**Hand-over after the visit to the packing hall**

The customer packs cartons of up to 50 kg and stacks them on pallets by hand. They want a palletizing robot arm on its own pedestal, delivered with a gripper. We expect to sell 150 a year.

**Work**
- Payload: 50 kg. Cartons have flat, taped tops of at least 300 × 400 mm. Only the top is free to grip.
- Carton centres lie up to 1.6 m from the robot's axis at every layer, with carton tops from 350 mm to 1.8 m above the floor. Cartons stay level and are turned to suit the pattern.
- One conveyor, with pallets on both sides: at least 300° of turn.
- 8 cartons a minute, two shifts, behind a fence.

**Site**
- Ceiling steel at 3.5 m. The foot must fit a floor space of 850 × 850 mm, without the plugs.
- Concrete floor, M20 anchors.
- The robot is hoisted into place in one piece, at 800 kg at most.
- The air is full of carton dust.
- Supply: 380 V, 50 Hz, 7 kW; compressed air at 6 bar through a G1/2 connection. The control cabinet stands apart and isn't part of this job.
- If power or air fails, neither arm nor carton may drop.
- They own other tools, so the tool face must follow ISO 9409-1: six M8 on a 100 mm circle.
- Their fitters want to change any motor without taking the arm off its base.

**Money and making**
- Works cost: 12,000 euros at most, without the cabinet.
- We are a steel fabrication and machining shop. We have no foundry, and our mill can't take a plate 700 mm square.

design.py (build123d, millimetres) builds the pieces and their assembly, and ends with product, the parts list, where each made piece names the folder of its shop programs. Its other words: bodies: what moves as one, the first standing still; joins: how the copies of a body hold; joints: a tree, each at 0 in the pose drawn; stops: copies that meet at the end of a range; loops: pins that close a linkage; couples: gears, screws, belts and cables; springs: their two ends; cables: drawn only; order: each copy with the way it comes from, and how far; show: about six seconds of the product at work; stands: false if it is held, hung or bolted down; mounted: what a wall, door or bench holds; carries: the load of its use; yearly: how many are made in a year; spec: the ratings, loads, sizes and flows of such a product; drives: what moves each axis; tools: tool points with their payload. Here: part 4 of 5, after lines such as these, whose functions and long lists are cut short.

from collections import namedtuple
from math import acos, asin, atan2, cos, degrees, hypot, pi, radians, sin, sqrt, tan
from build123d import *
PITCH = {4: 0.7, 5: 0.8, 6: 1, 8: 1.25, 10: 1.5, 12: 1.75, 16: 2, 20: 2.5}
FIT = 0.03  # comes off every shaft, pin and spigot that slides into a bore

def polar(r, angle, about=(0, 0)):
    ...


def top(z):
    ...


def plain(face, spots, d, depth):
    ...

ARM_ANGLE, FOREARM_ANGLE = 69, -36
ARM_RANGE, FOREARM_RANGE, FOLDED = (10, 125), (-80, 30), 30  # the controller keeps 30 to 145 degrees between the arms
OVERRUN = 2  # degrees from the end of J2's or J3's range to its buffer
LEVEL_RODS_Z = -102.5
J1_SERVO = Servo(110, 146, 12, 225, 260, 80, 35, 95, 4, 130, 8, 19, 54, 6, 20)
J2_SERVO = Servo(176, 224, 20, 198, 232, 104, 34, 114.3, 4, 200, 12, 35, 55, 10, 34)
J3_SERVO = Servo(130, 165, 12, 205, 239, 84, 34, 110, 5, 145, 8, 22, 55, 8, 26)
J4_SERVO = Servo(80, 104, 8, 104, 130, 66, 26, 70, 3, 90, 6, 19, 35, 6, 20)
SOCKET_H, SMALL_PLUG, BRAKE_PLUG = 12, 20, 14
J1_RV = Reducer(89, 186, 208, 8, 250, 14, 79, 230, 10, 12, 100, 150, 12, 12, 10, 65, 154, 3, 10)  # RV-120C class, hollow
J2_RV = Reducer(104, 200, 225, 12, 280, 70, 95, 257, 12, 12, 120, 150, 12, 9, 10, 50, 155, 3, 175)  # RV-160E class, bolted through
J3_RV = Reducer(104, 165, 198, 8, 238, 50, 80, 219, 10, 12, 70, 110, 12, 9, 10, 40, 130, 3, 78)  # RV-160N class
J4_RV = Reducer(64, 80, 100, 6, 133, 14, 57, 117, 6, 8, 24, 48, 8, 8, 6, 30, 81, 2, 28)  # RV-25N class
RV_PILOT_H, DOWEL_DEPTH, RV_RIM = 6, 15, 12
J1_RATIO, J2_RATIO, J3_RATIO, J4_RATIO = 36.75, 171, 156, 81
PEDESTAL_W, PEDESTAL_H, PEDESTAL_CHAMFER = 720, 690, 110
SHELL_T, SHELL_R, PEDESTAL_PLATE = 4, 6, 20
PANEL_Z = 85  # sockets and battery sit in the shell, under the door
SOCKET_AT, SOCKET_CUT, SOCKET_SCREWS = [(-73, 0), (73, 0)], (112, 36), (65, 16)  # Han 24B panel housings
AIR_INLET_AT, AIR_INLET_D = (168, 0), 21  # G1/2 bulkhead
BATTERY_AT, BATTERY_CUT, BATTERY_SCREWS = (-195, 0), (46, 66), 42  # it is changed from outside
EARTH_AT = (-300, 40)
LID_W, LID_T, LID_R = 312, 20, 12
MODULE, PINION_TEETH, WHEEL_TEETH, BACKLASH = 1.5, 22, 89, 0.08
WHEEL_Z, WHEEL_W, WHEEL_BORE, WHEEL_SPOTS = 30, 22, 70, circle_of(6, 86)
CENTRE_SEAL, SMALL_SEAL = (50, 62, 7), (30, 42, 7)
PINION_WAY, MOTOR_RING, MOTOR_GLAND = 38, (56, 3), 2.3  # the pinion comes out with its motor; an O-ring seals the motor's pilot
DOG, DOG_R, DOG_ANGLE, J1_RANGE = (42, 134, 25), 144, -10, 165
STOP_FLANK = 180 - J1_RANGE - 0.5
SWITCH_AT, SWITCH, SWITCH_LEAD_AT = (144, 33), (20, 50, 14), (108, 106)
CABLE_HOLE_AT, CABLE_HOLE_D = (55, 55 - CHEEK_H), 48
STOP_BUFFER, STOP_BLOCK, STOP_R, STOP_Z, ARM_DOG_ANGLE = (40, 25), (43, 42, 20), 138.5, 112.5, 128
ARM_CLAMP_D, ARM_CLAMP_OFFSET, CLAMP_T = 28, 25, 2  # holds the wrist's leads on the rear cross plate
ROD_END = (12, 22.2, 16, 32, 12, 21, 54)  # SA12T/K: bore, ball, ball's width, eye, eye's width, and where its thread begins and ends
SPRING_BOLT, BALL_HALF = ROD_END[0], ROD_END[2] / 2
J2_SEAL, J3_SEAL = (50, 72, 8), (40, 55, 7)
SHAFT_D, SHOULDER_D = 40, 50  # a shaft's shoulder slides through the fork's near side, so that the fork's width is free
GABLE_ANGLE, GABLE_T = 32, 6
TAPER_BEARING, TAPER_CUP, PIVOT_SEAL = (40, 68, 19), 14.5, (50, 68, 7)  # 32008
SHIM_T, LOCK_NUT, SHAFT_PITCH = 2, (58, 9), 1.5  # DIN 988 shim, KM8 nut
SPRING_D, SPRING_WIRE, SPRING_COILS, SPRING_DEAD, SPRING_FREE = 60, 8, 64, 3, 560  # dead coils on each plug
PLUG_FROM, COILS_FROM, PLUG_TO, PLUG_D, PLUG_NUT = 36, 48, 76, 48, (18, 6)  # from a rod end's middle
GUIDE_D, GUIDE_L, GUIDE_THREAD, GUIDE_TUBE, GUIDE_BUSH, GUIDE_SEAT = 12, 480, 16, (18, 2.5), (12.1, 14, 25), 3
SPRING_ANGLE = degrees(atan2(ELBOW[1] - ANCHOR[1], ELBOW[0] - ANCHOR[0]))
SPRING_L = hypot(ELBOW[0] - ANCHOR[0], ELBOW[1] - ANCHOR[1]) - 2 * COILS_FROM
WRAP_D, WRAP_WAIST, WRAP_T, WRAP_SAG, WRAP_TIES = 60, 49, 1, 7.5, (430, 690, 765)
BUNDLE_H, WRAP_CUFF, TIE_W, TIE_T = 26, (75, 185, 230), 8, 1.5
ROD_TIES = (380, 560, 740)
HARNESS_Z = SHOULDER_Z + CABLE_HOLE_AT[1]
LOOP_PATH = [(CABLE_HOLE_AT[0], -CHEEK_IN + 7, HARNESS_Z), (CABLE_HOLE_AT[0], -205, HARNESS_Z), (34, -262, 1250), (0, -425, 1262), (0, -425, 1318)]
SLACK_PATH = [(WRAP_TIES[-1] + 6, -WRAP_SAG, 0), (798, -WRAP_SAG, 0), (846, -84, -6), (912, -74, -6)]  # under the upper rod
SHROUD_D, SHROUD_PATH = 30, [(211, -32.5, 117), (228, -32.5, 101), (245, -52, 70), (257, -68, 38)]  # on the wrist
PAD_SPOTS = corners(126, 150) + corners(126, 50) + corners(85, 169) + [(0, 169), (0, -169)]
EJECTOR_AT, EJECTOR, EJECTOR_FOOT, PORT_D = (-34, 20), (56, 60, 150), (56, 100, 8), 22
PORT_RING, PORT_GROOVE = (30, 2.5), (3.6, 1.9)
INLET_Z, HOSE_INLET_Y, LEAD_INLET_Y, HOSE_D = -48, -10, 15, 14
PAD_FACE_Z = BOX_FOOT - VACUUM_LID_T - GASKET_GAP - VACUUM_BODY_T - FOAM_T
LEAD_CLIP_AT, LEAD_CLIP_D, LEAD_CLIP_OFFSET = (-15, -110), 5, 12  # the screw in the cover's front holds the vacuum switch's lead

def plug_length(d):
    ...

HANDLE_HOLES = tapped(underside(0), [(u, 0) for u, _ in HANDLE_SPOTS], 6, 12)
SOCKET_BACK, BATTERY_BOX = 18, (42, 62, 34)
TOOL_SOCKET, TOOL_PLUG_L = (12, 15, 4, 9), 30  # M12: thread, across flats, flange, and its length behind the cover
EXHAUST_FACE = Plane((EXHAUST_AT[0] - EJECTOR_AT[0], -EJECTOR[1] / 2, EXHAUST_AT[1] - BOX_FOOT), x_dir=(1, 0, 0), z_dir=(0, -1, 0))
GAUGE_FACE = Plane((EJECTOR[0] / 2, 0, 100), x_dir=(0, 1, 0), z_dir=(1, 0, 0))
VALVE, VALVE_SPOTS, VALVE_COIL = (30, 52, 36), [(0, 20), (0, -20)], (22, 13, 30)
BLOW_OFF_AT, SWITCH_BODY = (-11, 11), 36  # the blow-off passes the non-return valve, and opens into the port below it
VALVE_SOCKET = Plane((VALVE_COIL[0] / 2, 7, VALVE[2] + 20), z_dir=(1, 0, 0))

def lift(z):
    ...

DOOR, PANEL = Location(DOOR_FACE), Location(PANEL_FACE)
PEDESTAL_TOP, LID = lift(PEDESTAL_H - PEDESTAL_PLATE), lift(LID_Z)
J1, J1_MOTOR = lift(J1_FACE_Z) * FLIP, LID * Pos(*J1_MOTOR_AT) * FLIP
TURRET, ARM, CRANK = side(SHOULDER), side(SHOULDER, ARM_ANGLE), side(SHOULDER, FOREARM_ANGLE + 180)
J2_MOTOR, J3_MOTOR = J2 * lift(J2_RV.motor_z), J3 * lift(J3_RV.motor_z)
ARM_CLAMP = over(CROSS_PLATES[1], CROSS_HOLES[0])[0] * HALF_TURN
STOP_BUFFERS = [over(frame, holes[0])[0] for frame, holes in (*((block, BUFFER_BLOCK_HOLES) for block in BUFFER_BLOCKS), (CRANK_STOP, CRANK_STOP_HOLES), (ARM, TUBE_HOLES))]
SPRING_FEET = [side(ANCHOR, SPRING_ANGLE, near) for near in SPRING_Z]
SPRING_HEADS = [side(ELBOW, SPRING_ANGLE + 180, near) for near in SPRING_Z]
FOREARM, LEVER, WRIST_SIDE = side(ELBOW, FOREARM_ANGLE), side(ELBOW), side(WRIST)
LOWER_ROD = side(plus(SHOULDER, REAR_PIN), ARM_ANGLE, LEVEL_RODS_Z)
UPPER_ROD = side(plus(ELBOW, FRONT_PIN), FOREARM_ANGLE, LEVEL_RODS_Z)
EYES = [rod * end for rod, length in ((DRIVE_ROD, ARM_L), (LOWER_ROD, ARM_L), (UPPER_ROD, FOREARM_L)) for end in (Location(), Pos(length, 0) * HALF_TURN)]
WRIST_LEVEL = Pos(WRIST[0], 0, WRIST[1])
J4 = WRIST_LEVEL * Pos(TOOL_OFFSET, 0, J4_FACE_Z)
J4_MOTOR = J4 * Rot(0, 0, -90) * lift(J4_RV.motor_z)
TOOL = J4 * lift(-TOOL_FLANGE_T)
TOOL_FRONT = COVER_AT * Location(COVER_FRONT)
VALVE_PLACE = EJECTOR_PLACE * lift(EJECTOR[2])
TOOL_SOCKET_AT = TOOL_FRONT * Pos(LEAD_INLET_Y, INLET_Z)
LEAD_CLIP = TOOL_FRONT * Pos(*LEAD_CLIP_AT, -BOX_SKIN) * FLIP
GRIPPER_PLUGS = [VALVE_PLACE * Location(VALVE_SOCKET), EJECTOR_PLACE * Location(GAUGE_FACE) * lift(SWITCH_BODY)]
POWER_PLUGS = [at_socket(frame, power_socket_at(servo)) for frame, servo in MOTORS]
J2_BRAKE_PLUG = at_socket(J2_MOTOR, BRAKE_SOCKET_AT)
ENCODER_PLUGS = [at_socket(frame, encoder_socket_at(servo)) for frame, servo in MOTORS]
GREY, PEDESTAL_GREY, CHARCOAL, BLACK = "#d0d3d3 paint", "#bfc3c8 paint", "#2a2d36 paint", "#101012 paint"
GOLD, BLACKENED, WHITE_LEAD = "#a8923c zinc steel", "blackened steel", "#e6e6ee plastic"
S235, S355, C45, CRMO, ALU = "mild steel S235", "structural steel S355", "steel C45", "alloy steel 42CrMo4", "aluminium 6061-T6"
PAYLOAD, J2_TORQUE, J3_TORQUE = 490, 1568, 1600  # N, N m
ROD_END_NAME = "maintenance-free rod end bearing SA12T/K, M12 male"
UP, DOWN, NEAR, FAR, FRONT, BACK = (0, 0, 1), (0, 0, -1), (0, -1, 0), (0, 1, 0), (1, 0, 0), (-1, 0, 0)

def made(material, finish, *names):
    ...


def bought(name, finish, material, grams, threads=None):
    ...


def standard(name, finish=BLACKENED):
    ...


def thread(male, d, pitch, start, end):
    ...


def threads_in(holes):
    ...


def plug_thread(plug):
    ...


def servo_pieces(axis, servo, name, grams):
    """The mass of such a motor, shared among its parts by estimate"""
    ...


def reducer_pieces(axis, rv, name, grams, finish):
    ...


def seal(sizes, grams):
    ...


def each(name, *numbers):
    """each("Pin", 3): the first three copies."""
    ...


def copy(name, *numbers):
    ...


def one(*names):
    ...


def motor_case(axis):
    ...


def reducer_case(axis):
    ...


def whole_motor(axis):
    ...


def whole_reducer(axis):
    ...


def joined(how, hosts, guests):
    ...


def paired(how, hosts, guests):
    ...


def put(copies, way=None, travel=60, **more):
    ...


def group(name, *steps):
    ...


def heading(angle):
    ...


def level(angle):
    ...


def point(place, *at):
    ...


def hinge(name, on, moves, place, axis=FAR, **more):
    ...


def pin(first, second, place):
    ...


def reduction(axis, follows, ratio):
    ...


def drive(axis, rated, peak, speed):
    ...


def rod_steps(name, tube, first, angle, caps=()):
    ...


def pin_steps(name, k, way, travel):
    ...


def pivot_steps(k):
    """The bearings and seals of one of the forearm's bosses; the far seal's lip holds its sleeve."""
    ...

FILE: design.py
def motor_steps(axis, way):
    """The input gear is screwed to the motor's shaft, and goes into the reducer with it."""
    back = [-v for v in way]
    return [group(f"{axis} motor", put(whole_motor(axis)), put(one(f"{axis} reducer input"), back), put(one(f"{axis} gear screw"), back, 85)),
            put([f"@{axis} motor"], way, 260), put(each(f"{axis} motor screw", 4), way, 45)]


def spring_end(n):
    return copy("Spring plug", n) + copy("Plug nut", n) + copy("Rod end eye", n)


def spring_steps(k, way):
    back, up, down, foot, head = [-v for v in way], heading(SPRING_ANGLE), heading(SPRING_ANGLE + 180), 2 * k - 1, 2 * k

    def eye(n, outward):
        return [group(f"rod end {n}", put(copy("Rod end eye", n) + copy("Rod end ball", n)), put(copy("Plug nut", n), [-v for v in outward], 30)), put([f"@rod end {n}"], outward, 25)]

    return [group(f"anchor {k}", put(copy("Anchor foot", k)), put(copy("Anchor ear", k), UP)), put([f"@anchor {k}"], UP), put(copy("Anchor screw", foot, head), UP, 32),
            group(f"spring head {k}", put(copy("Spring plug", head)), put(copy("Guide tube", k), down, 10), put(copy("Guide bush", k), down, 30), *eye(head, up)),
            group(f"spring {k}", put(copy("Spring plug", foot)), put(copy("Guide rod", k), up, 25), *eye(foot, down), put(copy("Balance spring", k), up, 520), put([f"@spring head {k}"], up, 520)),
            put([f"@spring {k}"], heading(SPRING_ANGLE + 90), 90), put(copy("Spring washer", foot), FAR, 10), put(copy("Anchor bolt", k), way, 60), put(copy("Anchor nut", k), back, 20),
            put(copy("Spring washer", head), way, 10), put(copy("Spring screw", k), way, 40)]


# ---------------------------------------------------------------- Harness
BLACK_LEAD, GREY_LEAD = "black rubber", "#b4b6c2 plastic"
WORLD = Location()
POWER_WAY, SIGNAL_WAY = SOCKET_AT
# Diameter, sheath, the socket and row on the pedestal, and the place in J1's centre tube
Lead = namedtuple("Lead", "d finish socket row tube")
J2_POWER, J2_ENCODER = Lead(11, BLACK_LEAD, POWER_WAY, -15, polar(14.5, -100)), Lead(7, BLACK_LEAD, SIGNAL_WAY, -30, polar(14.5, -50))
J2_BRAKE = Lead(5, BLACK_LEAD, POWER_WAY, 42, polar(14.5, 228))
J3_POWER, J3_ENCODER = Lead(11, BLACK_LEAD, POWER_WAY, 5, polar(14.5, 50)), Lead(7, BLACK_LEAD, SIGNAL_WAY, -15, polar(14.5, 0))
J4_POWER, J4_ENCODER = Lead(9, GREY_LEAD, POWER_WAY, 25, polar(14.5, 105)), Lead(7, GREY_LEAD, SIGNAL_WAY, 0, polar(14.5, 155))
TOOL_LEAD, AIR_HOSE = Lead(6, WHITE_LEAD, SIGNAL_WAY, 15, polar(14.5, 205)), Lead(HOSE_D, WHITE_LEAD, AIR_INLET_AT, 0, (0, 0))
# Across and beside the rod's middle: on the lower rod's front edge, and inside the upper rod's wrap; then the place in the slack loop
ARM_WAYS = {AIR_HOSE: ((-22, -3), (-22.3, 0), 5), J4_POWER: ((-33.5, 4), (-13, 14.8), -6.5), J4_ENCODER: ((-33, -5.5), (-12, -14.5), -14.5), TOOL_LEAD: ((-18.5, 7), (-3, 14), 15)}
HOSE_LOOP = [(272, -86, -10), (236, -102, -97), (272, -138, -192), (372, -122, -272), (398, 0, -245)]  # on the wrist


def run(body, place, *points):
    return [(body, (place * Pos(*p)).position) for p in points]


def cable(d, finish, *runs, bend=4):
    """Straight from corner to corner, and round each at bend diameters' radius."""
    bodies, points = zip(*[station for stations in runs for station in stations])
    legs = [b - a for a, b in zip(points, points[1:])]
    wanted = [0] + [bend * d * tan(radians(a.get_angle(b)) / 2) for a, b in zip(legs, legs[1:])] + [0]
    room = [min(1, (leg.length - 1) / max(a + b, 1)) for leg, a, b in zip(legs, wanted, wanted[1:])]
    through = [(bodies[0], points[0], legs[0])]
    for k in range(1, len(legs)):
        reach = wanted[k] * min(room[k - 1:k + 1])
        ends = [(-reach, legs[k - 1]), (reach, legs[k])] if reach > 1.5 else [(0, legs[k - 1].normalized() + legs[k].normalized())]
        through += [(bodies[k], points[k] + leg.normalized() * step, leg) for step, leg in ends]
    through.append((bodies[-1], points[-1], legs[-1]))
    return {"d": d, "finish": finish, "through": [[body, [round(v, 2) for v in at], [round(v, 4) for v in way.normalized()]] for body, at, way in through]}


def from_panel(way, row, spot):
    """From a socket's back, between the posts, to the rising harness."""
    return run("base", PANEL * Pos(way[0] + row, way[1]), (0, 0, -SOCKET_BACK), (0, 0, -60)) + run("base", WORLD, (*spot, PANEL_Z + 70 + row))


def to_turret(lead, height):
    """Past the tie in the pedestal's top, and through J1; it twists over the whole height of the base."""
    return from_panel(lead.socket, lead.row, lead.tube) + run("base", WORLD, (*lead.tube, PEDESTAL_H)) + run("turret", WORLD, (*lead.tube, height))


def into(body, plug, size, straight):
    return run(body, plug, (0, 0, plug_length(size) + straight), (0, 0, plug_length(size)))


def to_wrist(lead):
    (flat, beside), inside, row = ARM_WAYS[lead]
    out, near = -22 - flat, LEVEL_RODS_Z + beside
    clamped = ARM_CLAMP * Pos(-ARM_CLAMP_OFFSET - beside, 0, ARM_CLAMP_D / 2 + 1.5 + out - 4)
    return (to_turret(lead, HARNESS_Z + 15 + 2 * lead.d - 28)
            + run("turret", clamped, (0, -45, 0), (0, 50, 0)) + run("turret", TURRET * Pos(out, 0, near), (-262, 10, 0))
            + run("lower rod", LOWER_ROD, (15, flat - 38, beside), (130, flat, beside), (ROD_TIES[0], flat, beside), (ROD_TIES[-1] + 70, flat, beside))
            + run("lever", LEVER * Pos(0, -out, near), (-215, 66, 0), (-140, 66, 0), (-45, 225, 0), (45, 80, 0), (135, 106, 0))  # slack for both rods' swing
            + run("upper rod", UPPER_ROD, (WRAP_CUFF[0] - 15, flat, beside), (WRAP_CUFF[1], flat, beside), (WRAP_CUFF[2] + 10, 0.6 * flat + 0.4 * inside[0] - 1, inside[1]), (290, *inside), (WRAP_TIES[-1] + 25, *inside))
            + run("upper rod", UPPER_ROD * lift(row), SLACK_PATH[2], (915, -73, SLACK_PATH[-1][2]))
            + run("wrist", WRIST_LEVEL * Pos(0, -row), (0, 122, 112), (72, 100, 160)))


def to_tool(lead, shift, inlet_y):
    """Under the wrist's strut, and round the outside in a loop that lets J4 turn."""
    return (to_wrist(lead) + run("wrist", WRIST_LEVEL * Pos(0, shift), (90, 5, 150), (140, -28, 120), (200, -32.5, 122), *SHROUD_PATH[1:])
            + run("wrist", WRIST_LEVEL * Pos(-0.7 * (shift + 3), 0.8 * shift), *HOSE_LOOP) + run("gripper", TOOL_FRONT * Pos(inlet_y, INLET_Z), (0, 0, 52)))


J2_LOOP = [(CABLE_HOLE_AT[0], -80, HARNESS_Z), *LOOP_PATH[1:]]
CABLES = [
    cable(10, BLACK_LEAD, from_panel(POWER_WAY, -35, (15, 50)), run("base", WORLD, (15, 50, 785), (15, 128, 833)), into("base", POWER_PLUGS[0], SMALL_PLUG, 39)),
    cable(7, BLACK_LEAD, from_panel(SIGNAL_WAY, -45, (-5, 52)), run("base", WORLD, (-5, 52, 750), (-5, 105, 787.5)), into("base", ENCODER_PLUGS[0], SMALL_PLUG, 31)),
    cable(J2_POWER.d, J2_POWER.finish, to_turret(J2_POWER, HARNESS_Z), run("turret", WORLD, *J2_LOOP[:-1]), run("turret", POWER_PLUGS[1], (0, 10, 112)), into("turret", POWER_PLUGS[1], J2_SERVO.plug, 10)),
    cable(J2_ENCODER.d, J2_ENCODER.finish, to_turret(J2_ENCODER, HARNESS_Z), run("turret", Pos(10, 0, 0), *J2_LOOP[:-1], (0, -425, 1335)), into("turret", ENCODER_PLUGS[1], SMALL_PLUG, 40)),
    cable(J2_BRAKE.d, J2_BRAKE.finish, to_turret(J2_BRAKE, HARNESS_Z), run("turret", Pos(-10, 0, 0), *J2_LOOP[:-1], (0, -425, 1345), (10, -305, 1330)), into("turret", J2_BRAKE_PLUG, BRAKE_PLUG, 20)),
    cable(J3_POWER.d, J3_POWER.finish, to_turret(J3_POWER, HARNESS_Z), run("turret", WORLD, (50, 80, HARNESS_Z), (50, 220, HARNESS_Z)), into("turret", POWER_PLUGS[2], J3_SERVO.plug, 121)),
    cable(J3_ENCODER.d, J3_ENCODER.finish, to_turret(J3_ENCODER, HARNESS_Z), run("turret", WORLD, (61, 80, HARNESS_Z), (61, 210, HARNESS_Z), (8, 314, 1290)), into("turret", ENCODER_PLUGS[2], SMALL_PLUG, 60)),
    cable(J4_POWER.d, J4_POWER.finish, to_wrist(J4_POWER), run("wrist", WRIST_LEVEL, (70, 0, 160)), into("wrist", POWER_PLUGS[3], SMALL_PLUG, 37)),
    cable(J4_ENCODER.d, J4_ENCODER.finish, to_wrist(J4_ENCODER), run("wrist", WRIST_LEVEL, (84, 0, 168)), into("wrist", ENCODER_PLUGS[3], SMALL_PLUG, 29)),
    cable(AIR_HOSE.d, AIR_HOSE.finish, to_tool(AIR_HOSE, -3, HOSE_INLET_Y), run("gripper", TOOL_FRONT * Pos(HOSE_INLET_Y, INLET_Z), (0, 0, 4))),
    cable(AIR_HOSE.d, AIR_HOSE.finish, run("gripper", TOOL_FRONT * Pos(HOSE_INLET_Y, INLET_Z), (0, 0, 2), (0, 0, -45)), run("gripper", VALVE_PLACE, (45, 0, 18), (VALVE[0] / 2 - 15, 0, 18))),
    cable(TOOL_LEAD.d, TOOL_LEAD.finish, to_tool(TOOL_LEAD, 7.5, LEAD_INLET_Y), run("gripper", TOOL_SOCKET_AT, (0, 0, TOOL_SOCKET[2] + TOOL_PLUG_L)), bend=4 * HOSE_D / TOOL_LEAD.d),
    cable(4, BLACK_LEAD, run("gripper", TOOL_SOCKET_AT, (0, 2.2, -TOOL_SOCKET[3]), (0, 2.2, -35), (50, 2.2, -55)), into("gripper", GRIPPER_PLUGS[0], BRAKE_PLUG, 20)),
    cable(4, BLACK_LEAD, run("gripper", TOOL_SOCKET_AT, (0, -2.2, -TOOL_SOCKET[3]), (0, -2.2, -40)), run("gripper", LEAD_CLIP * Pos(-LEAD_CLIP_OFFSET, 0, LEAD_CLIP_D / 2 + 1.5), (0, -28, 0), (0, 40, 0)),
          into("gripper", GRIPPER_PLUGS[1], BRAKE_PLUG, 30)),
    cable(4, BLACK_LEAD, from_panel(SIGNAL_WAY, 30, (20, 35)), run("base", WORLD, (20, 35, 750), (*SWITCH_LEAD_AT, 800)),
          run("base", LID * lift(LID_T + 9), (*SWITCH_LEAD_AT, 0), (SWITCH_AT[0] + 5, SWITCH_LEAD_AT[1], 0), (SWITCH_AT[0] + 5, SWITCH_AT[1] + SWITCH[1] / 2, 0)), bend=3.3),
    cable(4, BLACK_LEAD, run("base", PANEL * Pos(SIGNAL_WAY[0] + 45, SIGNAL_WAY[1]), (0, 0, -SOCKET_BACK), (0, 0, -40), (-30, 45, -60)),
          run("base", PANEL * Pos(*BATTERY_AT, -BATTERY_BOX[2]), (90, 45, -26), (40, 110, -26), (0, 20, -24), (0, 20, 0))),  # with slack to draw the battery out
    cable(5, "#8fb020 plastic", run("base", PANEL * Pos(POWER_WAY[0] - 49, POWER_WAY[1]), (0, 0, -SOCKET_BACK), (0, 0, -110)), run("base", Pos(*EARTH_AT, PEDESTAL_PLATE + 3), (65, 0, 0), (22, 0, 0))),
]

product = {
    "name": "Four-axis palletizing robot, 50 kg, on its pedestal",
    "yearly": 150,
    "pieces": {
        **made(S235, PEDESTAL_GREY, "Pedestal floor", "Pedestal post", "Pedestal top", "Front shell", "Rear shell", "Service door"),
        **made(S355, CHARCOAL, "Base tube", "Base foot", "Base flange", "Base lid", "Gear ring", "Zero block", "Stop block", "Anchor foot", "Anchor ear"),
        **made(S355, GREY, "Turret plate", "Near cheek", "Far cheek", "Cross plate", "Turret gusset", "Stop dog", "Buffer block", "Crank stop",
               "Arm tube", "Hub plate", "Hub ring", "Hub pad", "Hub web", "Hub drum", "Arm dog", "Near fork plate", "Fork plate", "Fork boss", "Arm gable", "Crank hub", "Crank",
               "Forearm side", "Forearm back", "Forearm belly", "Pivot boss", "Tail spacer", "Lever plate", "Lever hub", "Lever spacer", "Drive rod tube", "Rod cap", "Short rod tube", "Long rod tube", "Rod eye",
               "Near wrist side", "Wrist side", "Wrist floor", "Wrist front", "Wrist lug"),
        **made(S235, GREY, "Cable clip", "Housing top", "Housing near side", "Housing far side", "Housing back", "Housing skirt", "Housing ledge", "Housing gusset", "Housing cover"),
        **made("case-hardening steel 16MnCr5", "steel", "J1 pinion", "J1 wheel"),
        **made(CRMO, BLACKENED, "Elbow shaft", "Wrist shaft", "Crank pin", "Tail pin", "Turret pin", "Lever pin", "Wrist pin"),
        **made(C45, BLACKENED, "Cone spacer", "Lever sleeve", "Crank spacer", "Turret spacer", "Wrist spacer", "Wrist strut", "Tool spigot"),
        **made(S355, GOLD, "Spring plug", "Guide tube"),
        **made("stainless steel 304", "steel", "Guide rod"),
        **made(C45, "steel", "Seal sleeve"),
        **made(C45, "zinc steel", "J1 adapter"),
        **made(C45, GOLD, "Tool flange", "Pin keeper"),
        **made(ALU, "aluminium", "J2 adapter", "Vacuum lid", "Vacuum body"),
        **made(ALU, "#a8923c anodised aluminium", "J3 sleeve"),
        **made(ALU, "#9c1c14 paint", "Pad rail"),
        **made("rubber NBR", "black rubber", "Vacuum gasket"),
        **made("foam", "#0a0a0a foam", "Foam pad"),  # EPDM sponge

        **servo_pieces("J1", J1_SERVO, "AC servo motor 110 frame 400 V 1.8 kW 6 N m 3000 rpm, 4500 at most, with oil seal, 24 V brake and absolute encoder", 8200),
        **servo_pieces("J2", J2_SERVO, "AC servo motor 180 frame 400 V 2.5 kW 12 N m 2000 rpm, 3000 at most, with 24 V 16 N m brake and absolute encoder", 17500),
        **servo_pieces("J3", J3_SERVO, "AC servo motor 130 frame 400 V 2.3 kW 15 N m 1500 rpm, 3000 at most, with 24 V 16 N m brake and absolute encoder", 12600),
        **servo_pieces("J4", J4_SERVO, "AC servo motor 80 frame 400 V 750 W 2.4 N m 3000 rpm with 24 V brake and absolute encoder", 2400),
        **reducer_pieces("J1", J1_RV, "hollow cycloidal reducer RV-120C class 36.75:1, main bearings for 3920 N m of tilt", (8200, 11200, 950, 290, 25), GOLD),
        **reducer_pieces("J2", J2_RV, "cycloidal reducer RV-160E 171:1", (8000, 16800, 650, 440, 30), BLACKENED),
        **reducer_pieces("J3", J3_RV, "cycloidal reducer RV-160N 156:1", (7900, 12500, 450, 610, 30), BLACKENED),
        **reducer_pieces("J4", J4_RV, "cycloidal reducer RV-25N 81:1", (2100, 1400, 150, 90, 10), GOLD),
        "J1 motor O-ring": {"bought": "ORING {}x{}".format(*MOTOR_RING), "material": "rubber NBR"},
        "J4 input seal": seal(SMALL_SEAL, 8), "J2 input seal": seal(J2_SEAL, 25), "J3 input seal": seal(J3_SEAL, 12),
        "Centre tube seal": seal(CENTRE_SEAL, 12), "Pivot seal": seal(PIVOT_SEAL, 20),
        "Centre bearing outer ring": bought("ball bearing 6813 C3 65x85x10", "steel", "steel", 80), "Centre bearing inner ring": bought("ball bearing 6813 C3 65x85x10", "steel", "steel", 45),
        "Lever bearing outer ring": bought("ball bearing 6008-2RS C3 40x68x15", "steel", "steel", 120), "Lever bearing inner ring": bought("ball bearing 6008-2RS C3 40x68x15", "steel", "steel", 70),
        "Pivot bearing cup": bought("tapered roller bearing 32008 40x68x19", "steel", "steel", 95), "Pivot bearing cone": bought("tapered roller bearing 32008 40x68x19", "steel", "steel", 180),
        "Eye bearing race": bought("maintenance-free spherical plain bearing GE25UK-2RS", "steel", "steel", 60), "Eye bearing ball": bought("maintenance-free spherical plain bearing GE25UK-2RS", "steel", "steel", 55),
        "Lock nut": bought("shaft lock nut KM8 M40x1.5, self-locking", BLACKENED, "steel", 85, [thread(False, SHAFT_D - FIT, SHAFT_PITCH, (0, 0, 0), (0, 0, LOCK_NUT[1]))]),
        "Rod end eye": bought(ROD_END_NAME, "zinc steel", "steel", 70, [thread(True, SPRING_BOLT, PITCH[SPRING_BOLT], (ROD_END[5], 0, 0), (ROD_END[6], 0, 0))]), "Rod end ball": bought(ROD_END_NAME, "steel", "steel", 25),
        "Balance spring": bought(f"close-wound tension spring, wire {SPRING_WIRE}, outer {SPRING_D}, free length {SPRING_FREE}, 4.64 N/mm", BLACK, "spring steel", 4500,
                                 [thread(False, PLUG_D, SPRING_WIRE, (0, 0, z), (0, 0, z + PLUG_TO - COILS_FROM)) for z in (0, SPRING_L - PLUG_TO + COILS_FROM)]),
        "Guide bush": bought("polymer plain bush 12x14x25", "black plastic", "PA6", 1.5),
        "Shim": bought("support washer DIN 988 40x50x2", "steel", "steel", 11),
        "Arm washer": bought("serrated spring-steel washer for cap screws M12 13x18x1.5", BLACKENED, "steel", 1.3), "Rail screw seal": bought("bonded seal M8 8.7x14x1", "zinc steel", "steel", 0.6),
        "Pinion washer": bought("shaft end washer 6.4x24x2", "steel", "steel", 7),
        "Buffer": bought("polyurethane buffer 44x34 with M8 stud", "#cdb98a plastic", "polyurethane", 75, [thread(True, 8, 1.25, (0, 0, 0), (0, 0, -14))]),
        "Stop buffer": bought("polyurethane buffer 40x25 with M8 stud", "#cdb98a plastic", "polyurethane", 55, [thread(True, 8, 1.25, (0, 0, 0), (0, 0, -14))]),
        "Tail pad": bought("polyurethane buffer pad 96x50x20 with steel washers moulded in", "#cdb98a plastic", "polyurethane", 120), "Stop pad": bought("polyurethane strip 90 Shore A 28x38x5", "black plastic", "polyurethane", 6),
        "Door handle": bought("bow handle 120 M6", "black plastic", "aluminium", 50, threads_in(HANDLE_HOLES)),
        # 700 kg each, 500 at a slant: the whole machine on its pedestal, with the lower arm leant back
        "Eye bolt": bought("lifting eye bolt DIN 580 M16", "zinc steel", "steel", 280, [thread(True, 16, 2, (0, 0, 0), (0, 0, -27))]),
        "Power socket": bought("heavy-duty panel socket Han 24B, modular, 12 poles 690 V 40 A, 12 poles 10 A and earth", "grey paint", "aluminium", 320),
        "Signal socket": bought("heavy-duty panel socket Han 64D, 64 poles 250 V 10 A", "grey paint", "aluminium", 320),
        "Large plug": bought("keyed round motor plug, 7 poles 500 V 23 A", BLACK, "aluminium", 90, plug_thread(J2_SERVO.plug)),
        "Middle plug": bought("keyed round motor plug M23, 8 poles 630 V 30 A", BLACK, "aluminium", 60, plug_thread(J3_SERVO.plug)),
        "Small plug": bought("keyed round plug, 9 poles 500 V 14 A", BLACK, "aluminium", 25, plug_thread(SMALL_PLUG)),  # keyed one way for power, another for encoders
        "Brake plug": bought("keyed round plug M8, 3 poles 60 V 4 A", BLACK, "PA6", 5, plug_thread(BRAKE_PLUG)),
        "Gripper plug": bought("keyed round plug M8, 3 poles 60 V 4 A", BLACK, "PA6", 5, plug_thread(BRAKE_PLUG)),
        "Encoder battery": bought("panel-mounted encoder backup battery pack 3.6 V, primary, with fuse and diodes", "black plastic", "ABS", 110),
        "Zone switch": bought("flat inductive proximity switch 24 V", "black plastic", "PBT", 35),
        "Air inlet": bought("bulkhead air fitting G1/2 to 14 mm tube", "nickel", "brass", 95, [thread(True, AIR_INLET_D, 1.814, (0, 0, 0), (0, 0, -18))]),
        "Air inlet nut": bought("lock nut G1/2", "nickel", "brass", 14, [thread(False, AIR_INLET_D, 1.814, (0, 0, 0), (0, 0, 6))]),
        "Hose inlet": bought("bulkhead push-in union M20x1.5 for 14 mm tube", "black plastic", "PA6", 16, [thread(True, 20, 1.5, (0, 0, 0), (0, 0, -10))]),
        "Hose inlet nut": bought("lock nut M20x1.5", "black plastic", "PA6", 3, [thread(False, 20, 1.5, (0, 0, 0), (0, 0, 6))]),
        "Tool socket": bought("keyed panel socket M12, 5 poles 60 V 4 A, with leads", "nickel", "brass", 14, [thread(True, 12, 1.5, (0, 0, 0), (0, 0, -TOOL_SOCKET[3])), thread(True, 12, 1, (0, 0, TOOL_SOCKET[2]), (0, 0, TOOL_SOCKET[2] + SOCKET_H))]),
        "Tool plug": bought("keyed round plug M12, 5 poles 60 V 4 A", BLACK, "PA6", 8, plug_thread(TOOL_SOCKET[0] + 6)),
        "Tool socket nut": bought("lock nut M12x1.5", "nickel", "brass", 3, [thread(False, 12, 1.5, (0, 0, 0), (0, 0, 4))]),
        "Ejector": bought("multi-stage vacuum ejector 6 bar 400 l/min with filter, non-return valve and blow-off port", "aluminium", "aluminium", 820,
                          threads_in(plain(top(EJECTOR[2]), VALVE_SPOTS, 4, 12)) + [thread(False, d, pitch, face.origin, face.origin - face.z_dir * depth) for face, d, pitch, depth in ((EXHAUST_FACE, 20, 1.5, 12), (GAUGE_FACE, 10, 1, 12))]),
        "Vacuum valve": bought("twin solenoid valve, suction normally open and blow-off normally closed, 24 V 2 x 2 W", "black plastic", "aluminium", 190,
                               [thread(True, BRAKE_PLUG - 6, 1, VALVE_SOCKET.origin, VALVE_SOCKET.origin + VALVE_SOCKET.z_dir * SOCKET_H)]),
        "Silencer": bought("through-flow exhaust silencer M20x1.5", "black plastic", "PE", 45, [thread(True, 20, 1.5, (0, 0, 0), (0, 0, -10))]),
        "Vacuum switch": bought("vacuum switch 24 V M10x1", "black plastic", "brass", 40, [thread(True, 10, 1, (0, 0, 0), (0, 0, -8)), thread(True, BRAKE_PLUG - 6, 1, (0, 0, SWITCH_BODY), (0, 0, SWITCH_BODY + SOCKET_H))]),
        "Port O-ring": {"bought": "ORING {}x{}".format(*PORT_RING), "material": "rubber NBR"},
        "Rod wrap": bought("wrap-round cable sleeve 55", "#c4c6d4 fabric", "fabric", 120), "Loop sleeve": bought("wrap-round cable sleeve 44", "#6c7080 fabric", "fabric", 45),
        "Slack sleeve": bought("wrap-round cable sleeve 55", "#c4c6d4 fabric", "fabric", 24), "Hose sleeve": bought("wrap-round cable sleeve 30", "#c4c6d4 fabric", "fabric", 9),
        "Short sleeve": bought("wrap-round cable sleeve 44", "#6c7080 fabric", "fabric", 7), "Lead bush": bought("snap-in cable bush 10 / 7.5", "black plastic", "PA6", 0.4),
        "Hose clip": bought("P-clip 30 for M5", "white plastic", "PA6", 3), "Lead clip": bought("P-clip 5 for M5", "white plastic", "PA6", 0.6),
        "Lead clamp": bought("rubber-lined P-clip DIN 3016 28x15", "zinc steel", "steel", 22),
        "Earth terminal": bought("ring terminal M6 for 6 mm2", "tin", "copper", 4),
        **{name: bought("cable tie 8x200", finish, "PA6", 2) for name, finish in (("Wrap tie", "black plastic"), ("Loop tie", "black plastic"), ("Rod tie", WHITE_LEAD))},
        # Cap screws are class 12.9, set in medium thread locker, and washers 300 HV; the grease plugs, and the arm screws, which pass J2's grease room, are set in thread sealant
        **{name: standard(size) for size, names in {
            "ISO4762 M4x10": ["Panel screw"], "ISO4762 M4x16": ["Switch screw"], "ISO4762 M4x45": ["Valve screw"], "ISO4762 M5x16": ["Ejector screw"],
            "ISO4762 M6x12": ["Clip screw", "Earth screw"], "ISO4762 M6x16": ["Pinion screw", "J4 motor screw", "Tail pad screw"], "ISO4762 M6x30": ["Wheel screw"], "ISO4762 M6x35": ["J4 gear screw"], "ISO4762 M6x55": ["J4 case screw"],
            "ISO4762 M8x16": ["Lead clamp screw"], "ISO4762 M8x20": ["J1 motor screw"], "ISO4762 M8x25": ["J3 motor screw", "Tool screw", "Flange screw"], "ISO4762 M8x30": ["Rail screw"],
            "ISO4762 M8x55": ["J3 gear screw"], "ISO4762 M8x80": ["J2 gear screw"],
            "ISO4762 M10x20": ["Keeper screw"], "ISO4762 M10x30": ["Anchor screw"], "ISO4762 M10x35": ["Lid screw", "Sleeve screw"], "ISO4762 M10x50": ["J3 case screw"], "ISO4762 M10x80": ["J1 case screw"],
            "ISO4762 M12x35": ["Spring screw"], "ISO4762 M12x40": ["J2 motor screw"], "ISO4762 M12x45": ["Crank screw"], "ISO4762 M12x55": ["Turret screw", "Anchor bolt"], "ISO4762 M12x120": ["Arm screw"],
            "ISO4762 M16x45": ["Base screw", "Crank foot screw"], "ISO7040 M12": ["Anchor nut"], "ISO7380 M10x12": ["Shaft plug"],
            "ISO4026 M10x12": ["J1 grease plug", "J2 grease plug", "J3 grease plug"], "ISO4026 M8x10": ["J1 outlet plug"], "ISO4026 M6x8": ["J4 grease plug"],
            "ISO2338 12x30": ["Base dowel"], "ISO2338 10x45": ["Turret dowel"], "ISO2338 10x30": ["Output dowel", "Lid dowel", "Sleeve dowel", "Crank dowel"], "ISO2338 8x20": ["Tool dowel"], "ISO2338 6x24": ["Flange dowel"]}.items() for name in names},
        **{name: standard(size, "zinc steel") for name, size in {"J2 case screw": "ISO4762 M12x70", "J2 case washer": "ISO7089 M12", "Sleeve washer": "ISO7089 M10", "Spring washer": "ISO7089 M12", "Plug nut": "ISO4035 M12",
                                                                 "Rail lock screw": "ISO4762 M6x30", "Rail washer": "ISO7089 M6", "Door screw": "ISO7380 M6x12", "Handle screw": "ISO7380 M6x12", "Door nut": "CLINCH M6",
                                                                 "Cover screw": "ISO7380 M5x12", "Cover nut": "CLINCH M5", "Hose clip screw": "ISO7380 M5x10", "Lead clip screw": "ISO7380 M5x12", "Lead clip nut": "ISO7040 M5", "Pad screw": "ISO7380 M5x25"}.items()},
    },
    "bodies": {
        "base": one("Pedestal floor"),
        "J1 rotor": one("J1 rotor", "J1 pinion", "Pinion washer", "Pinion screw"),
        "J1 wheel": one("J1 wheel", "J1 reducer input", "Centre bearing inner ring") + each("Wheel screw", 6),
        "turret": one("Turret plate", "J1 reducer carrier", "J1 face ring", "J1 adapter", "J1 outlet plug", "Turret dowel", "Near cheek", "Far cheek", "Stop dog", "Crank stop", "Loop sleeve", "Short sleeve", "Lead clamp", "Lead clamp screw",
                      "Large plug", "Middle plug", "Brake plug", "J2 O-ring", "J2 adapter", "J2 input seal", "J3 sleeve", "Sleeve dowel", "J3 input seal", "J3 O-ring", "Turret pin", "Turret spacer")
        + each("Turret screw", 12) + each("Cross plate", 2) + each("Turret gusset", 4) + each("Buffer", 2) + each("Buffer block", 2) + each("Stop buffer", 3) + each("Cable clip", 2) + each("Loop tie", 2) + each("Clip screw", 4)
        + each("Anchor foot", 2) + each("Anchor ear", 2) + each("Anchor screw", 4) + each("Eye bolt", 2) + each("Anchor bolt", 2) + each("Anchor nut", 2) + copy("Rod end ball", 1, 3) + copy("Spring washer", 1, 3)
        + reducer_case("J2") + motor_case("J2") + each("J2 grease plug", 2) + each("J2 case screw", 12) + each("J2 case washer", 12) + each("J2 motor screw", 4)
        + reducer_case("J3") + motor_case("J3") + each("Sleeve screw", 12) + each("Sleeve washer", 12) + each("J3 grease plug", 2) + each("J3 case screw", 12) + each("J3 motor screw", 4)
        + copy("Small plug", 2, 3) + copy("Eye bearing ball", 3) + copy("Pin keeper", 3) + copy("Keeper screw", 3),
        **{f"{axis} rotor": one(f"{axis} rotor", f"{axis} reducer input", f"{axis} gear screw") for axis in ("J2", "J3", "J4")},
        "lower arm": one("Arm tube", "Hub plate", "Hub ring", "Hub web", "Hub drum", "Arm dog", "Near fork plate", "Fork plate", "Fork boss", "Arm gable", "Tail pad", "J2 reducer carrier", "J2 face ring", "Output dowel",
                         "Elbow shaft", "Cone spacer", "Seal sleeve", "Lever sleeve", "Lock nut")
        + each("Hub pad", 2) + each("Arm screw", 9) + each("Arm washer", 9) + each("Tail pad screw", 2) + copy("Stop buffer", 4) + each("Pivot bearing cone", 2) + each("Shim", 2) + each("Lever bearing inner ring", 2)
        + copy("Rod end ball", 2, 4) + copy("Spring washer", 2, 4) + each("Spring screw", 2),
        **{f"spring foot {k}": spring_end(2 * k - 1) + copy("Guide rod", k) + copy("Balance spring", k) for k in (1, 2)},
        **{f"spring head {k}": spring_end(2 * k) + copy("Guide tube", k) + copy("Guide bush", k) for k in (1, 2)},
        "crank": one("Crank", "Crank hub", "Crank dowel", "J3 reducer carrier", "J3 face ring", "Crank pin", "Crank spacer", "Eye bearing ball", "Pin keeper", "Keeper screw")
        + copy("Output dowel", 2) + each("Crank screw", 9) + each("Crank foot screw", 2),
        "drive rod": one("Drive rod tube") + each("Rod cap", 2) + copy("Rod eye", 1, 2) + copy("Eye bearing race", 1, 2),
        "forearm": one("Forearm back", "Forearm belly", "Tail pin") + each("Forearm side", 2) + each("Pivot boss", 2) + each("Pivot bearing cup", 4) + each("Pivot seal", 4) + each("Tail spacer", 2)
        + copy("Eye bearing ball", 2) + copy("Pin keeper", 2) + copy("Keeper screw", 2),
        "lower rod": one("Short rod tube") + copy("Rod eye", 3, 4) + copy("Eye bearing race", 3, 4) + each("Rod tie", 3),
        "lever": one("Lever hub") + each("Lever plate", 2) + each("Lever bearing outer ring", 2) + each("Lever pin", 2) + each("Lever spacer", 4) + copy("Eye bearing ball", 4, 5) + copy("Pin keeper", 4, 5) + copy("Keeper screw", 4, 5),

        "upper rod": one("Long rod tube", "Rod wrap", "Slack sleeve") + copy("Rod eye", 5, 6) + copy("Eye bearing race", 5, 6) + each("Wrap tie", 3) + copy("Rod tie", 4),
        "wrist": one("Wrist floor", "Near wrist side", "Wrist side", "Wrist front", "Wrist lug", "Wrist shaft", "Shaft plug", "Wrist pin", "Wrist spacer", "Wrist strut", "Hose sleeve", "Hose clip", "Hose clip screw", "J4 O-ring", "J4 input seal", "J4 grease plug")
        + copy("Pivot bearing cone", 3, 4) + copy("Cone spacer", 2) + copy("Seal sleeve", 2) + copy("Shim", 3) + copy("Lock nut", 2) + copy("Eye bearing ball", 6) + copy("Pin keeper", 6) + copy("Keeper screw", 6)
        + reducer_case("J4") + motor_case("J4") + each("J4 case screw", 8) + each("J4 motor screw", 4) + copy("Small plug", 4, 6),
        "gripper": one("Tool flange", "J4 reducer carrier", "J4 face ring", "Flange dowel", "Tool dowel", "Tool spigot", "Housing top", "Housing near side", "Housing far side", "Housing back", "Housing cover", "Hose inlet", "Hose inlet nut",
                       "Tool socket", "Tool socket nut", "Tool plug", "Lead clip", "Lead clip screw", "Lead clip nut", "Ejector", "Vacuum valve", "Silencer", "Vacuum switch", "Vacuum lid", "Port O-ring", "Vacuum gasket", "Vacuum body", "Foam pad")
        + each("Flange screw", 8) + copy("J4 grease plug", 2) + each("Tool screw", 6) + each("Housing skirt", 2) + each("Housing ledge", 2) + each("Housing gusset", 3) + each("Cover screw", 6) + each("Cover nut", 3) + each("Ejector screw", 4)
        + each("Valve screw", 2) + each("Gripper plug", 2) + each("Pad rail", 2) + each("Rail lock screw", 4) + each("Rail washer", 4) + each("Rail screw", 4) + each("Rail screw seal", 4) + each("Pad screw", len(PAD_SPOTS)),
    },
    "joins": [
        # MAG welds; those of the gear ring are grease-tight, those of the stops, the hub web and the drive rod go right through, and the drive rod's tube and caps are dressed flush to clear the crank. Turret and lower arm are stress-relieved. Every seat is machined after welding
        *joined("weld", one("Pedestal floor", "Pedestal top"), each("Pedestal post", 4) + one("Front shell", "Rear shell")), ["Front shell-1", "Rear shell-1", "weld"],
        *joined("weld", one("Base tube"), one("Base foot", "Base flange")), *joined("weld", one("Base lid"), one("Gear ring", "Zero block", "Stop block")), ["Gear ring-1", "Stop block-1", "weld"],
        *joined("weld", one("Turret plate"), one("Near cheek", "Far cheek", "Stop dog", "Crank stop") + each("Cross plate", 2) + each("Turret gusset", 4)), ["Cross plate-2", "Crank stop-1", "weld"],
        *joined("weld", one("Near cheek", "Far cheek"), each("Cross plate", 2)), *joined("weld", one("Near cheek"), each("Turret gusset", 2) + each("Buffer block", 2)), *joined("weld", one("Far cheek"), copy("Turret gusset", 3, 4)),
        *paired("weld", each("Anchor foot", 2), each("Anchor ear", 2)), *paired("weld", copy("Spring plug", 2, 4), each("Guide tube", 2)),
        *joined("weld", one("Arm tube"), each("Hub pad", 2) + one("Near fork plate", "Fork plate", "Arm gable", "Hub web")), *paired("weld", each("Hub pad", 2), one("Hub plate", "Hub ring")),
        *joined("weld", one("Hub drum", "Hub web"), one("Hub plate", "Hub ring")), ["Hub web-1", "Hub drum-1", "weld"], ["Hub plate-1", "Arm dog-1", "weld"],
        *joined("weld", one("Arm gable"), one("Near fork plate", "Fork plate")), ["Near fork plate-1", "Fork boss-1", "weld"],
        *joined("weld", each("Forearm side", 2), one("Forearm back", "Forearm belly") + each("Pivot boss", 2)), *paired("weld", each("Forearm side", 2), each("Tail spacer", 2)),
        *joined("weld", one("Lever hub"), each("Lever plate", 2)), *paired("weld", copy("Lever plate", 1, 2, 1, 2), each("Lever spacer", 4)),
        *paired("weld", each("Rod cap", 2) + copy("Short rod tube", 1, 1) + copy("Long rod tube", 1, 1), each("Rod eye", 6)), *joined("weld", one("Drive rod tube"), each("Rod cap", 2)),
        *joined("weld", one("Near wrist side", "Wrist side"), one("Wrist floor", "Wrist front")), *joined("weld", one("Wrist front"), one("Wrist floor", "Wrist lug")),
        *joined("weld", one("Housing near side", "Housing far side"), one("Housing top", "Housing back") + each("Housing skirt", 2)), ["Housing top-1", "Housing back-1", "weld"],
        *paired("weld", one("Housing near side", "Housing far side"), each("Housing ledge", 2)),
        *paired("weld", one("Housing near side", "Housing far side", "Housing cover"), each("Housing gusset", 3)), *paired("weld", each("Housing ledge", 2), each("Housing gusset", 2)),
        # Dowels, bearing rings and seals
        *joined("press", one("Base foot"), each("Base dowel", 2)), *joined("press", one("Base flange"), each("Lid dowel", 2)), *paired("press", one("Far cheek", "Crank hub", "Housing top"), one("Sleeve dowel", "Crank dowel", "Tool spigot")),
        *paired("press", one("J1 reducer carrier", "J2 reducer carrier", "J3 reducer carrier", "J4 reducer carrier", "Tool flange"), one("Turret dowel") + each("Output dowel", 2) + one("Flange dowel", "Tool dowel")),
        *joined("press", one("Base lid"), one("Centre tube seal", "Centre bearing outer ring", "Lead bush")), ["J1 reducer input-1", "Centre bearing inner ring-1", "press"],
        *paired("press", one("J2 adapter", "J3 sleeve", "Wrist floor"), one("J2 input seal", "J3 input seal", "J4 input seal")),
        *paired("press", copy("Pivot boss", 1, 1, 2, 2), each("Pivot bearing cup", 4)), *paired("press", copy("Pivot boss", 1, 1, 2, 2), each("Pivot seal", 4)),
        *joined("press", one("Lever hub"), each("Lever bearing outer ring", 2)), *paired("press", each("Rod eye", 6), each("Eye bearing race", 6)), *paired("press", each("Guide tube", 2), each("Guide bush", 2)),
        *joined("press", one("Rear shell"), each("Door nut", 6)), *joined("press", one("Housing cover"), each("Cover nut", 3)),
        # Sleeves, ties and foam
        ["Rod wrap-1", "Slack sleeve-1", "sew"],  # one sleeve in two pieces
        ["Hose sleeve-1", "Hose clip-1", "clamp"],
        ["Long rod tube-1", "Rod tie-4", "tie"], *joined("tie", one("Rod wrap"), each("Wrap tie", 3)), *joined("tie", one("Short rod tube"), each("Rod tie", 3)),
        *paired("tie", each("Cable clip", 3), each("Loop tie", 3)), *paired("tie", one("Loop sleeve") + each("Short sleeve", 2), each("Loop tie", 3)), ["Vacuum body-1", "Foam pad-1", "glue"],
        *joined("glue", one("Stop block"), each("Stop pad", 2)),
    ],
    "joints": [
        hinge("J1", "base", "turret", J1, UP, range=[-J1_RANGE, J1_RANGE]),
        # J2 and J3 limit each other through the angle between the arms; "after" is the one forearm angle at which J2 has its whole range
        hinge("J2", "turret", "lower arm", TURRET, range=[ARM_ANGLE - a for a in ARM_RANGE[::-1]], after={"J3": FOREARM_ANGLE - (FOLDED + ARM_RANGE[1] - 180)}),  # 35 back to 80 forward
        hinge("J3", "turret", "crank", TURRET, range=[FOREARM_ANGLE - a for a in FOREARM_RANGE[::-1]]),  # the forearm from 30 above to 80 below level
        hinge("elbow", "lower arm", "forearm", FOREARM),
        hinge("wrist pivot", "forearm", "wrist", WRIST_SIDE),
        hinge("J4", "wrist", "gripper", J4, UP, range=[-180, 180]),
        hinge("drive rod pin", "crank", "drive rod", EYES[0]),
        hinge("lever pivot", "lower arm", "lever", LEVER * lift(LEVEL_RODS_Z)),
        hinge("lower rod pin", "turret", "lower rod", EYES[2]),
        hinge("upper rod pin", "lever", "upper rod", EYES[4]),
        *(hinge(f"spring pivot {k}", "turret", f"spring foot {k}", foot) for k, foot in enumerate(SPRING_FEET, 1)),
        *({"name": f"spring guide {k}", "type": "slide", "on": f"spring foot {k}", "moves": f"spring head {k}", "at": point(foot, GUIDE_L, 0, 0), "axis": list(heading(SPRING_ANGLE))} for k, foot in enumerate(SPRING_FEET, 1)),
        hinge("J1 wheel", "base", "J1 wheel", LID * lift(WHEEL_Z), UP),
        hinge("J1 rotor", "base", "J1 rotor", J1_MOTOR, UP),
        hinge("J2 rotor", "turret", "J2 rotor", J2_MOTOR),
        hinge("J3 rotor", "turret", "J3 rotor", J3_MOTOR),
        hinge("J4 rotor", "wrist", "J4 rotor", J4_MOTOR, UP),
    ],
    "stops": [*({"joint": "J1", "at": s * (180 - STOP_FLANK), "between": ["Stop dog-1", f"Stop pad-{k}"]} for k, s in ((1, -1), (2, 1))),
              *({"joint": "J2", "at": ARM_ANGLE - a - s * OVERRUN, "between": ["Arm dog-1", f"Stop buffer-{k}"]} for k, a, s in zip((1, 2), ARM_RANGE, (-1, 1))),
              {"joint": "J3", "at": FOREARM_ANGLE - FOREARM_RANGE[1] - OVERRUN, "between": one("Rod eye") + copy("Stop buffer", 3)}],
    "loops": [pin("drive rod", "forearm", EYES[1]), pin("lower rod", "lever", EYES[3]), pin("upper rod", "wrist", EYES[5]),
              *(pin(f"spring head {k}", "lower arm", head) for k, head in enumerate(SPRING_HEADS, 1))],
    "couples": [
        reduction("J1", "J1 wheel", -J1_RATIO),
        {"follows": "J1 rotor", "drive": "J1 wheel", "ratio": -WHEEL_TEETH / PINION_TEETH, "between": one("J1 pinion", "J1 wheel")},
        reduction("J2", "J2 rotor", J2_RATIO), reduction("J3", "J3 rotor", J3_RATIO), reduction("J4", "J4 rotor", J4_RATIO),
    ],
    # Motor torque times ratio at 80% efficiency, and no more than the reducer bears. The robot works behind a fence, so crank and rods have no guards.
    #   J1 swings 220 kg m2 at the usual radius of 1.4 m and 505 at full reach; 8 to 12 cycles a minute ask 520 to 575 N m RMS. The controller sets its gains and ramps by the reach.
    #   Its main bearings carry 2660 N m of tilt at full reach, and 3460 at the 0.3 g of lift that the controller allows there.
    #   J2 holds 1460 N m with the payload at full reach, of which the springs take 620. J3 holds 1160 with the forearm level, and 1380 RMS as it lifts; its brake holds 2500.
    "drives": [drive("J1", 710, 2100, 130), drive("J2", J2_TORQUE, 3900, 105), drive("J3", J3_TORQUE, 3200, 110), drive("J4", 150, 460, 220)],
    "tools": [{"on": "Foam pad-1", "at": point(TOOL, 0, 0, PAD_FACE_Z), "payload_kg": 50}],
    "springs": [{"copy": f"Balance spring-{k}", "from": [f"spring foot {k}", point(foot, COILS_FROM, 0, 0)], "to": [f"spring head {k}", point(head, COILS_FROM, 0, 0)]}
                for k, (foot, head) in enumerate(zip(SPRING_FEET, SPRING_HEADS), 1)],
    # The cabinet (380 V, 50 Hz, 7 kW) stands apart; it has the isolator and a breaker for each rail, and its rails end at the pedestal's two sockets.
    #   Motors: 400 V from four drives. J1 4 A (12 peak), J2 7.5 A (22.5 peak), J3 7 A (21 peak), J4 2 A (6 peak), by the power socket.
    #     Each has its own lead to its keyed plug: 4 x 1.5 mm2 (J1), 4 x 2.5 (J2, J3), 4 x 0.75 (J4), with earth, and 2 x 0.5 for the brake (J2's is a lead of its own).
    #   Brakes: 24 V, 3.2 A in all, from each drive's brake output, they close without power.
    #   Encoders: 5 V, 0.15 A each, and a serial pair, from each drive by the signal socket; the battery in the pedestal keeps their turns, at 3.6 V.
    #   24 V, 0.5 A from the PLC, by the signal socket: zone switch (input); suction and blow-off (two outputs) and vacuum switch (input), by the tool lead and its plug on the gripper.
    #   Earth: 6 mm2 from the power socket to its own screw in the pedestal's floor, on bare metal; turret and wrist have theirs by the motors' leads. Air: 6 bar from the inlet to the vacuum valve.
    #   The stop buttons are on cabinet, pendant and fence: their safety relay takes the drives' torque off and drops the brakes; the suction stays on. If the air fails, the non-return valve only slows the loss of vacuum, as the foam leaks: the air receiver with its own non-return valve, and the pressure switch, are still to be added.
    "cables": CABLES,
    "order": [
        put(one("Pedestal floor")), put(each("Pedestal post", 4), UP), put(one("Pedestal top"), UP), group("rear shell", put(one("Rear shell")), put(each("Door nut", 6), FRONT, 10)), put(["@rear shell"], level(135), 500), put(one("Front shell"), level(-45), 500),
        group("base", put(one("Base tube")), put(one("Base foot"), DOWN), put(one("Base flange"), UP), put(each("Base dowel", 2), DOWN, 30), put(each("Lid dowel", 2), UP, 30)),
        put(["@base"], UP), put(each("Base screw", 8), UP, 390),
        # The bearing is pressed on by its inner ring, with the sleeve's other end on the anvil. Its outer ring then drops into the lid, which is warmed to 60 C, so that no force passes the balls
        group("J1 centre gear", put(one("J1 reducer input")), put(one("J1 wheel"), DOWN), put(each("Wheel screw", 6), DOWN, 35), put(one("Centre bearing outer ring", "Centre bearing inner ring"), DOWN, 20)),
        group("J1 reducer", put(whole_reducer("J1")), put(one("J1 O-ring"), DOWN, 80)),
        group("J1 motor", put(whole_motor("J1")), put(one("J1 pinion"), UP), put(one("Pinion washer"), UP, 30), put(one("Pinion screw"), UP, 30), put(one("J1 motor O-ring"), UP, 70)),
        group("J1 drive", put(one("Base lid")), put(one("Gear ring"), UP), put(one("Zero block", "Stop block"), UP, 100), put(each("Stop pad", 2), UP), put(one("Centre tube seal"), DOWN, 20), put(one("Lead bush"), UP, 20),
              put(["@J1 centre gear"], UP, 80), put(["@J1 reducer"], UP, 120), put(each("J1 case screw", 12), UP, 85), put(one("J1 grease plug"), FAR, 20),
              put(["@J1 motor"], DOWN, 70), put(each("J1 motor screw", 4), DOWN, 30), put(copy("Small plug", 1, 5), FAR, 20)),
        put(["@J1 drive"], UP, 300), put(each("Lid screw", 12), UP, 40), put(one("Zone switch"), UP), put(each("Switch screw", 2), UP, 25),
        put(one("Turret dowel", "J1 face ring"), UP, 20), put(one("J1 adapter"), UP), put(one("J1 outlet plug"), FAR, 20),
        group("turret", put(one("Turret plate")), put(each("Cross plate", 2), UP), put(one("Crank stop"), BACK), put(one("Near cheek"), NEAR), put(each("Buffer block", 2), FAR), put(one("Far cheek"), FAR),
              put(each("Turret gusset", 4), UP), put(one("Stop dog"), DOWN), put(one("Sleeve dowel"), FAR, 25)),
        put(["@turret"], UP, 150), put(each("Turret screw", 12), UP), put(each("Buffer", 2) + copy("Stop buffer", 3), UP, 20),
        {"put": copy("Stop buffer", 2), "path": [[round(20 * v, 3) for v in STOP_BUFFERS[1].z_axis.direction], [0, STOP_Z, 0], [0, 0, 400]]}, put(one("Lead clamp"), UP, 20), put(one("Lead clamp screw"), UP, 20),
        group("lower arm", put(one("Arm tube")), put(one("Arm gable"), heading(ARM_ANGLE)), put(one("Hub web"), heading(ARM_ANGLE + 180)), put(one("Near fork plate", "Hub pad"), NEAR), put(one("Fork plate") + copy("Hub pad", 2), FAR),
              put(one("Fork boss"), NEAR), put(one("Hub plate"), NEAR), put(one("Arm dog"), NEAR), put(one("Hub drum"), FAR, 150), put(one("Hub ring"), FAR),
              put(copy("Stop buffer", 4), heading(ARM_ANGLE + 90), 20), put(one("Tail pad"), heading(ARM_ANGLE + 90 - GABLE_ANGLE)), put(each("Tail pad screw", 2), heading(ARM_ANGLE + 90 - GABLE_ANGLE), 30)),
        group("J2 reducer", put(whole_reducer("J2")), put(one("J2 O-ring"), NEAR), put(one("Output dowel", "J2 face ring"), FAR, 20)),
        put(["@J2 reducer"], NEAR, 110), {"put": ["@lower arm"], "path": [[0, DOWEL_DEPTH + 3, 0], [-12, 0, 0], [0, 0, 400]]},
        put(each("Arm washer", 9), NEAR, 20), put(each("Arm screw", 9), NEAR, 140), put(one("Stop buffer"), STOP_BUFFERS[0].z_axis.direction, 20),
        group("J2 adapter", put(one("J2 adapter")), put(one("J2 input seal"), NEAR, 25), put(one("J2 grease plug"), UP, 20), put(copy("J2 grease plug", 2), DOWN, 20)),
        put(["@J2 adapter"], NEAR, 90), put(each("J2 case washer", 12), NEAR, 10), put(each("J2 case screw", 12), NEAR, 75), *motor_steps("J2", NEAR),
        group("J3 reducer", put(whole_reducer("J3")), put(one("J3 O-ring"), FAR), put(copy("Output dowel", 2) + one("J3 face ring"), NEAR, 20)),
        group("J3 drive", put(one("J3 sleeve")), put(one("J3 input seal"), FAR, 110), put(["@J3 reducer"], NEAR), put(each("J3 case screw", 12), NEAR, 55), put(each("J3 grease plug", 2), FAR, 100), *motor_steps("J3", FAR),
              put(one("Crank hub"), NEAR), put(each("Crank screw", 9), NEAR, 50)),
        put(["@J3 drive"], FAR, 260), put(each("Sleeve washer", 12), FAR, 10), put(each("Sleeve screw", 12), FAR, 40),
        put(one("Crank dowel"), heading(FOREARM_ANGLE + 180), 20), put(one("Crank"), heading(FOREARM_ANGLE + 180), 100), put(each("Crank foot screw", 2), heading(FOREARM_ANGLE + 180), 50),
        rod_steps("drive rod", "Drive rod tube-1", 1, ARM_ANGLE, each("Rod cap", 2)),
        group("forearm", put(one("Forearm side")), put(one("Tail spacer"), FAR), put(one("Forearm back", "Forearm belly"), FAR), put(each("Pivot boss", 2), FAR, 100),
              group("far side", put(copy("Forearm side", 2)), put(copy("Tail spacer", 2), NEAR)), put(["@far side"], FAR), *pivot_steps(1), *pivot_steps(2),
              put(["@drive rod"], heading(ARM_ANGLE + 180), 100), *pin_steps("Tail pin-1", 2, FAR, 100)),
        put(["@forearm"], heading(ARM_ANGLE), 200), put(one("Elbow shaft"), NEAR, 270), put(one("Shim"), FAR, 90),
        rod_steps("lower rod", "Short rod tube-1", 3, ARM_ANGLE),
        group("lever", put(one("Lever plate")), put(copy("Lever spacer", 1, 3), FAR), put(one("Lever hub"), FAR),
              group("far plate", put(copy("Lever plate", 2)), put(copy("Lever spacer", 2, 4), NEAR)), put(["@far plate"], FAR),
              put(one("Lever bearing outer ring", "Lever bearing inner ring"), NEAR, 25), put(one("Lever sleeve"), FAR, 45), put(copy("Lever bearing outer ring", 2) + copy("Lever bearing inner ring", 2), FAR, 25),
              put(["@lower rod"], heading(ARM_ANGLE + 180), 80), *pin_steps("Lever pin-1", 4, NEAR, 55)),
        put(["@lever"], FAR, 100, turn={"at": point(LEVER), "axis": list(FAR), "angle": 6}), put(copy("Shim", 2), FAR), put(one("Lock nut"), FAR),
        put(one("Turret spacer"), heading(ARM_ANGLE + 90), 70), *pin_steps("Turret pin-1", 3, NEAR, 68),
        put(one("Crank spacer"), heading(ARM_ANGLE + 90), 90), *pin_steps("Crank pin-1", 1, FAR, 55),
        group("J4 reducer", put(whole_reducer("J4")), put(one("J4 O-ring"), UP), put(one("Flange dowel", "J4 face ring"), DOWN, 20)),
        group("wrist", put(one("Wrist floor")), put(one("Wrist front"), UP), put(one("Near wrist side"), NEAR), put(one("Wrist side"), FAR), put(one("Wrist lug"), FRONT),
              put(one("J4 input seal"), UP, 30), put(one("J4 grease plug"), UP, 20), put(["@J4 reducer"], DOWN), put(each("J4 case screw", 8), DOWN), *motor_steps("J4", UP),
              put(copy("Small plug", 4, 6), BACK, 20), put(one("Tool flange"), DOWN), put(each("Flange screw", 8), DOWN, 50), put(copy("J4 grease plug", 2), BACK, 15), put(one("Tool dowel"), DOWN, 20)),
        put(["@wrist"], FRONT, 150), put(one("Wrist shaft"), NEAR, 160), put(copy("Shim", 3), FAR, 20), put(copy("Lock nut", 2), FAR, 20), put(one("Shaft plug"), NEAR, 20),
        rod_steps("upper rod", "Long rod tube-1", 5, FOREARM_ANGLE), put(["@upper rod"], heading(FOREARM_ANGLE + 90), 100),
        put(one("Wrist spacer", "Wrist strut"), UP, 70), *pin_steps("Lever pin-2", 5, NEAR, 55), *pin_steps("Wrist pin-1", 6, NEAR, 185),
